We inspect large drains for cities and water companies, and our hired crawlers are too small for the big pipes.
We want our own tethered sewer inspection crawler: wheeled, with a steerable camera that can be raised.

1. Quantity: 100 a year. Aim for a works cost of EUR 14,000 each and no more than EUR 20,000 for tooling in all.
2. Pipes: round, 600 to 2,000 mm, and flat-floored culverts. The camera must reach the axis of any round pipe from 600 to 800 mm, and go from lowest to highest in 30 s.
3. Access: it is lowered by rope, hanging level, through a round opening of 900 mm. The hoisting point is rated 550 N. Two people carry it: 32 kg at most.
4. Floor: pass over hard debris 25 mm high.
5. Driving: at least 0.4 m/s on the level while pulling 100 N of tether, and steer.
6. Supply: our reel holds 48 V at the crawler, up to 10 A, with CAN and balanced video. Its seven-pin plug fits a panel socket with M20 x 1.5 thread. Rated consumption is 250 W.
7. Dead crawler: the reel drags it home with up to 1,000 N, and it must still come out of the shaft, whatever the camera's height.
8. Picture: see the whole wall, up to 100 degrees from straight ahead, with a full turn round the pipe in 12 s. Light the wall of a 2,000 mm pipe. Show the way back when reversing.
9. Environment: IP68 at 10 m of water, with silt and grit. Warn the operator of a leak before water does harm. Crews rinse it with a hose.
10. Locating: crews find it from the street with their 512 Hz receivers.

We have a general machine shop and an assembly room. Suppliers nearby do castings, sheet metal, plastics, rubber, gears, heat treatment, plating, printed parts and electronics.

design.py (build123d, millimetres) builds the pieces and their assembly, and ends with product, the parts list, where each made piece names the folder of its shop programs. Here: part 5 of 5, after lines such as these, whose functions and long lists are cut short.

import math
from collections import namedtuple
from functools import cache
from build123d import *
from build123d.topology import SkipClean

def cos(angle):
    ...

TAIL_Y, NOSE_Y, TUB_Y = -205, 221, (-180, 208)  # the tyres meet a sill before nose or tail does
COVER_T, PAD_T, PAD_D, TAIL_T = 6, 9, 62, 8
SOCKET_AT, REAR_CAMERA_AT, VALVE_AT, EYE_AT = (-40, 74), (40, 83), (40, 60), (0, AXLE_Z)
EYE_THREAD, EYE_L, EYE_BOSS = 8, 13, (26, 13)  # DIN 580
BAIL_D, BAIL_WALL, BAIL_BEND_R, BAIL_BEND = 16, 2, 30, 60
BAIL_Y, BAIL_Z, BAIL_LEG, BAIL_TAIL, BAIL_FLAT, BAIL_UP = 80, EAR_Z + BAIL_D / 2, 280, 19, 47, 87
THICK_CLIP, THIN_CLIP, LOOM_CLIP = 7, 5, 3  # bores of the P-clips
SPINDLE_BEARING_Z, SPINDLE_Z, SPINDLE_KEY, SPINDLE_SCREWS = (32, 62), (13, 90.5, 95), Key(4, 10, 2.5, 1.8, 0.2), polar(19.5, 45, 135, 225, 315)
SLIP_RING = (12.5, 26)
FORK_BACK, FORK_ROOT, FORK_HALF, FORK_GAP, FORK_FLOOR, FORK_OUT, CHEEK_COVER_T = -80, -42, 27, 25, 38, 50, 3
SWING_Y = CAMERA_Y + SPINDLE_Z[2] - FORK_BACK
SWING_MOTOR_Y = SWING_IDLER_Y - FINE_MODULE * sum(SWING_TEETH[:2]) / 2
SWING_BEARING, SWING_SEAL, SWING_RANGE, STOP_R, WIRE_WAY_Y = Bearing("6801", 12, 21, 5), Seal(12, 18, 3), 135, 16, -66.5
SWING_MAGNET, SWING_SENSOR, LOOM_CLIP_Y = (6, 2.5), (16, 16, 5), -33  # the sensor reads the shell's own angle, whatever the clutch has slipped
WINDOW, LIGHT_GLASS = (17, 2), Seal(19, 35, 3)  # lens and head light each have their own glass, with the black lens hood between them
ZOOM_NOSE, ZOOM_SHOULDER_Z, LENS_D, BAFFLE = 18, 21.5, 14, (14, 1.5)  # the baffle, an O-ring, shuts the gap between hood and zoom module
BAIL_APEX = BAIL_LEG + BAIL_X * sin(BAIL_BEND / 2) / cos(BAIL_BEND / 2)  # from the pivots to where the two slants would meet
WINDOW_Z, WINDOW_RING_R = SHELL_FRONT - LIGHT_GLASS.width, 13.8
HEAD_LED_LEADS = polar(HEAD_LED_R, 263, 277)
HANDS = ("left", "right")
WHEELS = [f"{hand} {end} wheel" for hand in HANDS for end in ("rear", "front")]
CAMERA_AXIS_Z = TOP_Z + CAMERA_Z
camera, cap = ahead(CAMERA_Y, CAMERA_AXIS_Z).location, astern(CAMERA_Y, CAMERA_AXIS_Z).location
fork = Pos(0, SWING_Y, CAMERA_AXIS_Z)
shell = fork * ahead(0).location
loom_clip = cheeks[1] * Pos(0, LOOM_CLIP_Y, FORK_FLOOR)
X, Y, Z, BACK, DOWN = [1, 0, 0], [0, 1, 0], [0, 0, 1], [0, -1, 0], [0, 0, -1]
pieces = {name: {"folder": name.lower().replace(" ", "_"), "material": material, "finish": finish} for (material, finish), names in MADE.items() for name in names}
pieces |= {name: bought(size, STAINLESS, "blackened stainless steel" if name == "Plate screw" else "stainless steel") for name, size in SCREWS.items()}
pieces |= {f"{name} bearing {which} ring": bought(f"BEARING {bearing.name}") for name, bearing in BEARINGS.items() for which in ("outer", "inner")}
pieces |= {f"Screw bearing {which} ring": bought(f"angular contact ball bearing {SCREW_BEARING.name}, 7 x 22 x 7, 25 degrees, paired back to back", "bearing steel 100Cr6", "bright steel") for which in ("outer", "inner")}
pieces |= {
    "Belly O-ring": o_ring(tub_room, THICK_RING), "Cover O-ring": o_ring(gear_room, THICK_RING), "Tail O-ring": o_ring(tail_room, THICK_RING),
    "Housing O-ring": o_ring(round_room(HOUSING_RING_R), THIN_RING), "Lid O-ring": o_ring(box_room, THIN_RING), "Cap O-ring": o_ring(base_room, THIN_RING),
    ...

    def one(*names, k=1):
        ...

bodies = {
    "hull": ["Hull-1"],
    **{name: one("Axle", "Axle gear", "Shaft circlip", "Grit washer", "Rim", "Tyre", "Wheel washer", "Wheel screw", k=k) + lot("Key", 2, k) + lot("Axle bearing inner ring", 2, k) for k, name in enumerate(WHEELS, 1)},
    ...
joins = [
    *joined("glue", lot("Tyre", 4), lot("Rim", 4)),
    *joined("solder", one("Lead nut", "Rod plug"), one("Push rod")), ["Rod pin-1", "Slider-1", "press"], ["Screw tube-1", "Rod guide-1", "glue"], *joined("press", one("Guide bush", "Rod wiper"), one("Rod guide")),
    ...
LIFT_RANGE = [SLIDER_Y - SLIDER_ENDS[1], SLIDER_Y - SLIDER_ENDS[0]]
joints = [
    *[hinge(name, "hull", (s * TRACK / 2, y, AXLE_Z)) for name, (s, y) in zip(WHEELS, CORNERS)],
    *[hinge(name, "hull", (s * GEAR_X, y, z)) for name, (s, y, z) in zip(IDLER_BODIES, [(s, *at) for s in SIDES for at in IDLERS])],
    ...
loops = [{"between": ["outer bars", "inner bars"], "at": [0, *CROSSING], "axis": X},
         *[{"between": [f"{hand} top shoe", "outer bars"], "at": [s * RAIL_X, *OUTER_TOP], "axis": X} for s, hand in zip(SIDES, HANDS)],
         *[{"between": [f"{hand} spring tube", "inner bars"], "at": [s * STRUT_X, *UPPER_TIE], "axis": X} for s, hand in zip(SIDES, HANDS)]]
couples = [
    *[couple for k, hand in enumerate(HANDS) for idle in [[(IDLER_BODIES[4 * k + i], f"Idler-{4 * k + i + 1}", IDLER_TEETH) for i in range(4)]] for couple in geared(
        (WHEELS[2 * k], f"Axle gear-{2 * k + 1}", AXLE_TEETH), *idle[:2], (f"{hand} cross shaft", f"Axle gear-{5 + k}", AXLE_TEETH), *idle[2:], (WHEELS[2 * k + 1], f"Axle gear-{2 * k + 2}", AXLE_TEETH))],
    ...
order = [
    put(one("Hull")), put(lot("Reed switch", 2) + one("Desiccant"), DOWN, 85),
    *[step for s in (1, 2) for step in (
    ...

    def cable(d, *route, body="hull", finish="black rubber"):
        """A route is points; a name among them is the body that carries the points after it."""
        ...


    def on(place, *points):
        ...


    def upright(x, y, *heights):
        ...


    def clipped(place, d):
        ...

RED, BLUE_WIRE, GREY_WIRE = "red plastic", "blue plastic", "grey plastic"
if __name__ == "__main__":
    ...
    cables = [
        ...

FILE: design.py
        # The shell's loom is clipped to the fork, bends clear of the trunnion, and takes the swing as twist along the axis
        *[cable(d, *on(camera, (0, 0, SPINDLE_Z[0] + SLIP_RING[1])), *on(fork, (0, -78, 0), (0, -71, 0.5 * s), *upright(0, WIRE_WAY_Y, 6 * s, 12 * s, 32 * s, FORK_FLOOR * s)), *rest, body="fork", finish=GREY_WIRE) for d, s, rest in (
            (1.5, -1, on(fork, (0, -64, -43), (0, -56.5, -43), *upright(0, SWING_MOTOR_Y, -38, -20.5))),
            (1.2, 1, on(fork, (0.5, -65.5, 45), (3, -59, 48.3), (8, -42, 48.8), (8, -22, 49), (5, -SWING_SENSOR[1] / 2, 48.5))),
            (2, -1, [*on(fork, (-0.5, -64.5, -43.5), (-2, -58.5, -46.5), (-1.5, -48, -43)), *clipped(loom_clip, LOOM_CLIP), *on(fork, (0, -17, -44.5), (0, -6.5, -48.5), (0, -1.9, -46.6), (0, 0, -42), (0, 0, -38)),
                     "shell", *on(fork, *upright(0, 0, -15, -10))]))],
        *[cable(0.8, *on(shell, (0, -15, 0), (x / 2, -12.5, 3), (x, y - 0.3, 10), (x, y, ZOOM_SHOULDER_Z)), body="shell", finish=finish) for (x, y), finish in zip(HEAD_LED_LEADS, (RED, GREY_WIRE))]]

    product = {
        "name": "Sewer inspection crawler with scissor lift", "yearly": 100, "pieces": pieces, "bodies": bodies, "joins": joins, "joints": joints, "loops": loops, "couples": couples,
        "stops": [{"joint": "lift", "at": at, "between": one("Slider shoe", "Base rail")} for at in LIFT_RANGE]
        + [{"joint": "bail", "at": at, "between": one("Bail", other)} for at, other in ((0, "Side cover"), (BAIL_UP, "Bail stop"))],
        "drives": [
            *[{"joint": f"{hand} rear wheel", "by": one("Drive clutch", "Drive shaft", k=k), "rated": 7.5, "peak": 15, "speed": 288} for k, hand in enumerate(HANDS, 1)],
            {"joint": "lift", "by": one("Lift motor", "Lift motor shaft"), "rated": 500, "peak": 1000, "speed": 7.3},
            {"joint": "camera rotation", "by": one("Rotation motor", "Rotation motor shaft"), "rated": 0.75, "peak": 1.5, "speed": 36},
            {"joint": "camera swing", "by": one("Swing motor", "Swing motor shaft"), "rated": 0.45, "peak": 0.9, "speed": 36}],
        "tools": [{"on": "Window-1", "at": [0, SWING_Y + WINDOW_Z + WINDOW[1], CAMERA_AXIS_Z], "payload_kg": 0}],
        "rolls": {"along": Y, "wheels": [[name, f"Tyre-{k}"] for k, name in enumerate(WHEELS, 1)]},
        "cables": cables, "order": order,
        "show": [{"light": True, "seconds": 0.3}, {"move": {"lift": LIFT_RANGE[0]}, "seconds": 1.2}, {"move": {"roll": 400}, "seconds": 1.2}, {"move": {"lift": 0}, "seconds": 1.2},
                 {"move": {"camera swing": 90}, "seconds": 0.6}, {"move": {"camera rotation": 360}, "seconds": 1.4}, {"move": {"camera swing": -60}, "seconds": 0.6}],
        "spec": {"grams": 25000, "volts": 48, "watts": 250, "ip": 68,
                 "loads": [{"on": "Towing eye-1", "newtons": 1000, "way": BACK, "at": [EYE_AT[0], TAIL_Y - TAIL_T - EYE_BOSS[1] - 28, EYE_AT[1]]},
                           {"on": "Bail-1", "newtons": 550, "way": BACK, "at": [0, BAIL_Y - BAIL_APEX + BAIL_BEND_R * (1 / cos(BAIL_BEND / 2) - 1), BAIL_Z]}]}}
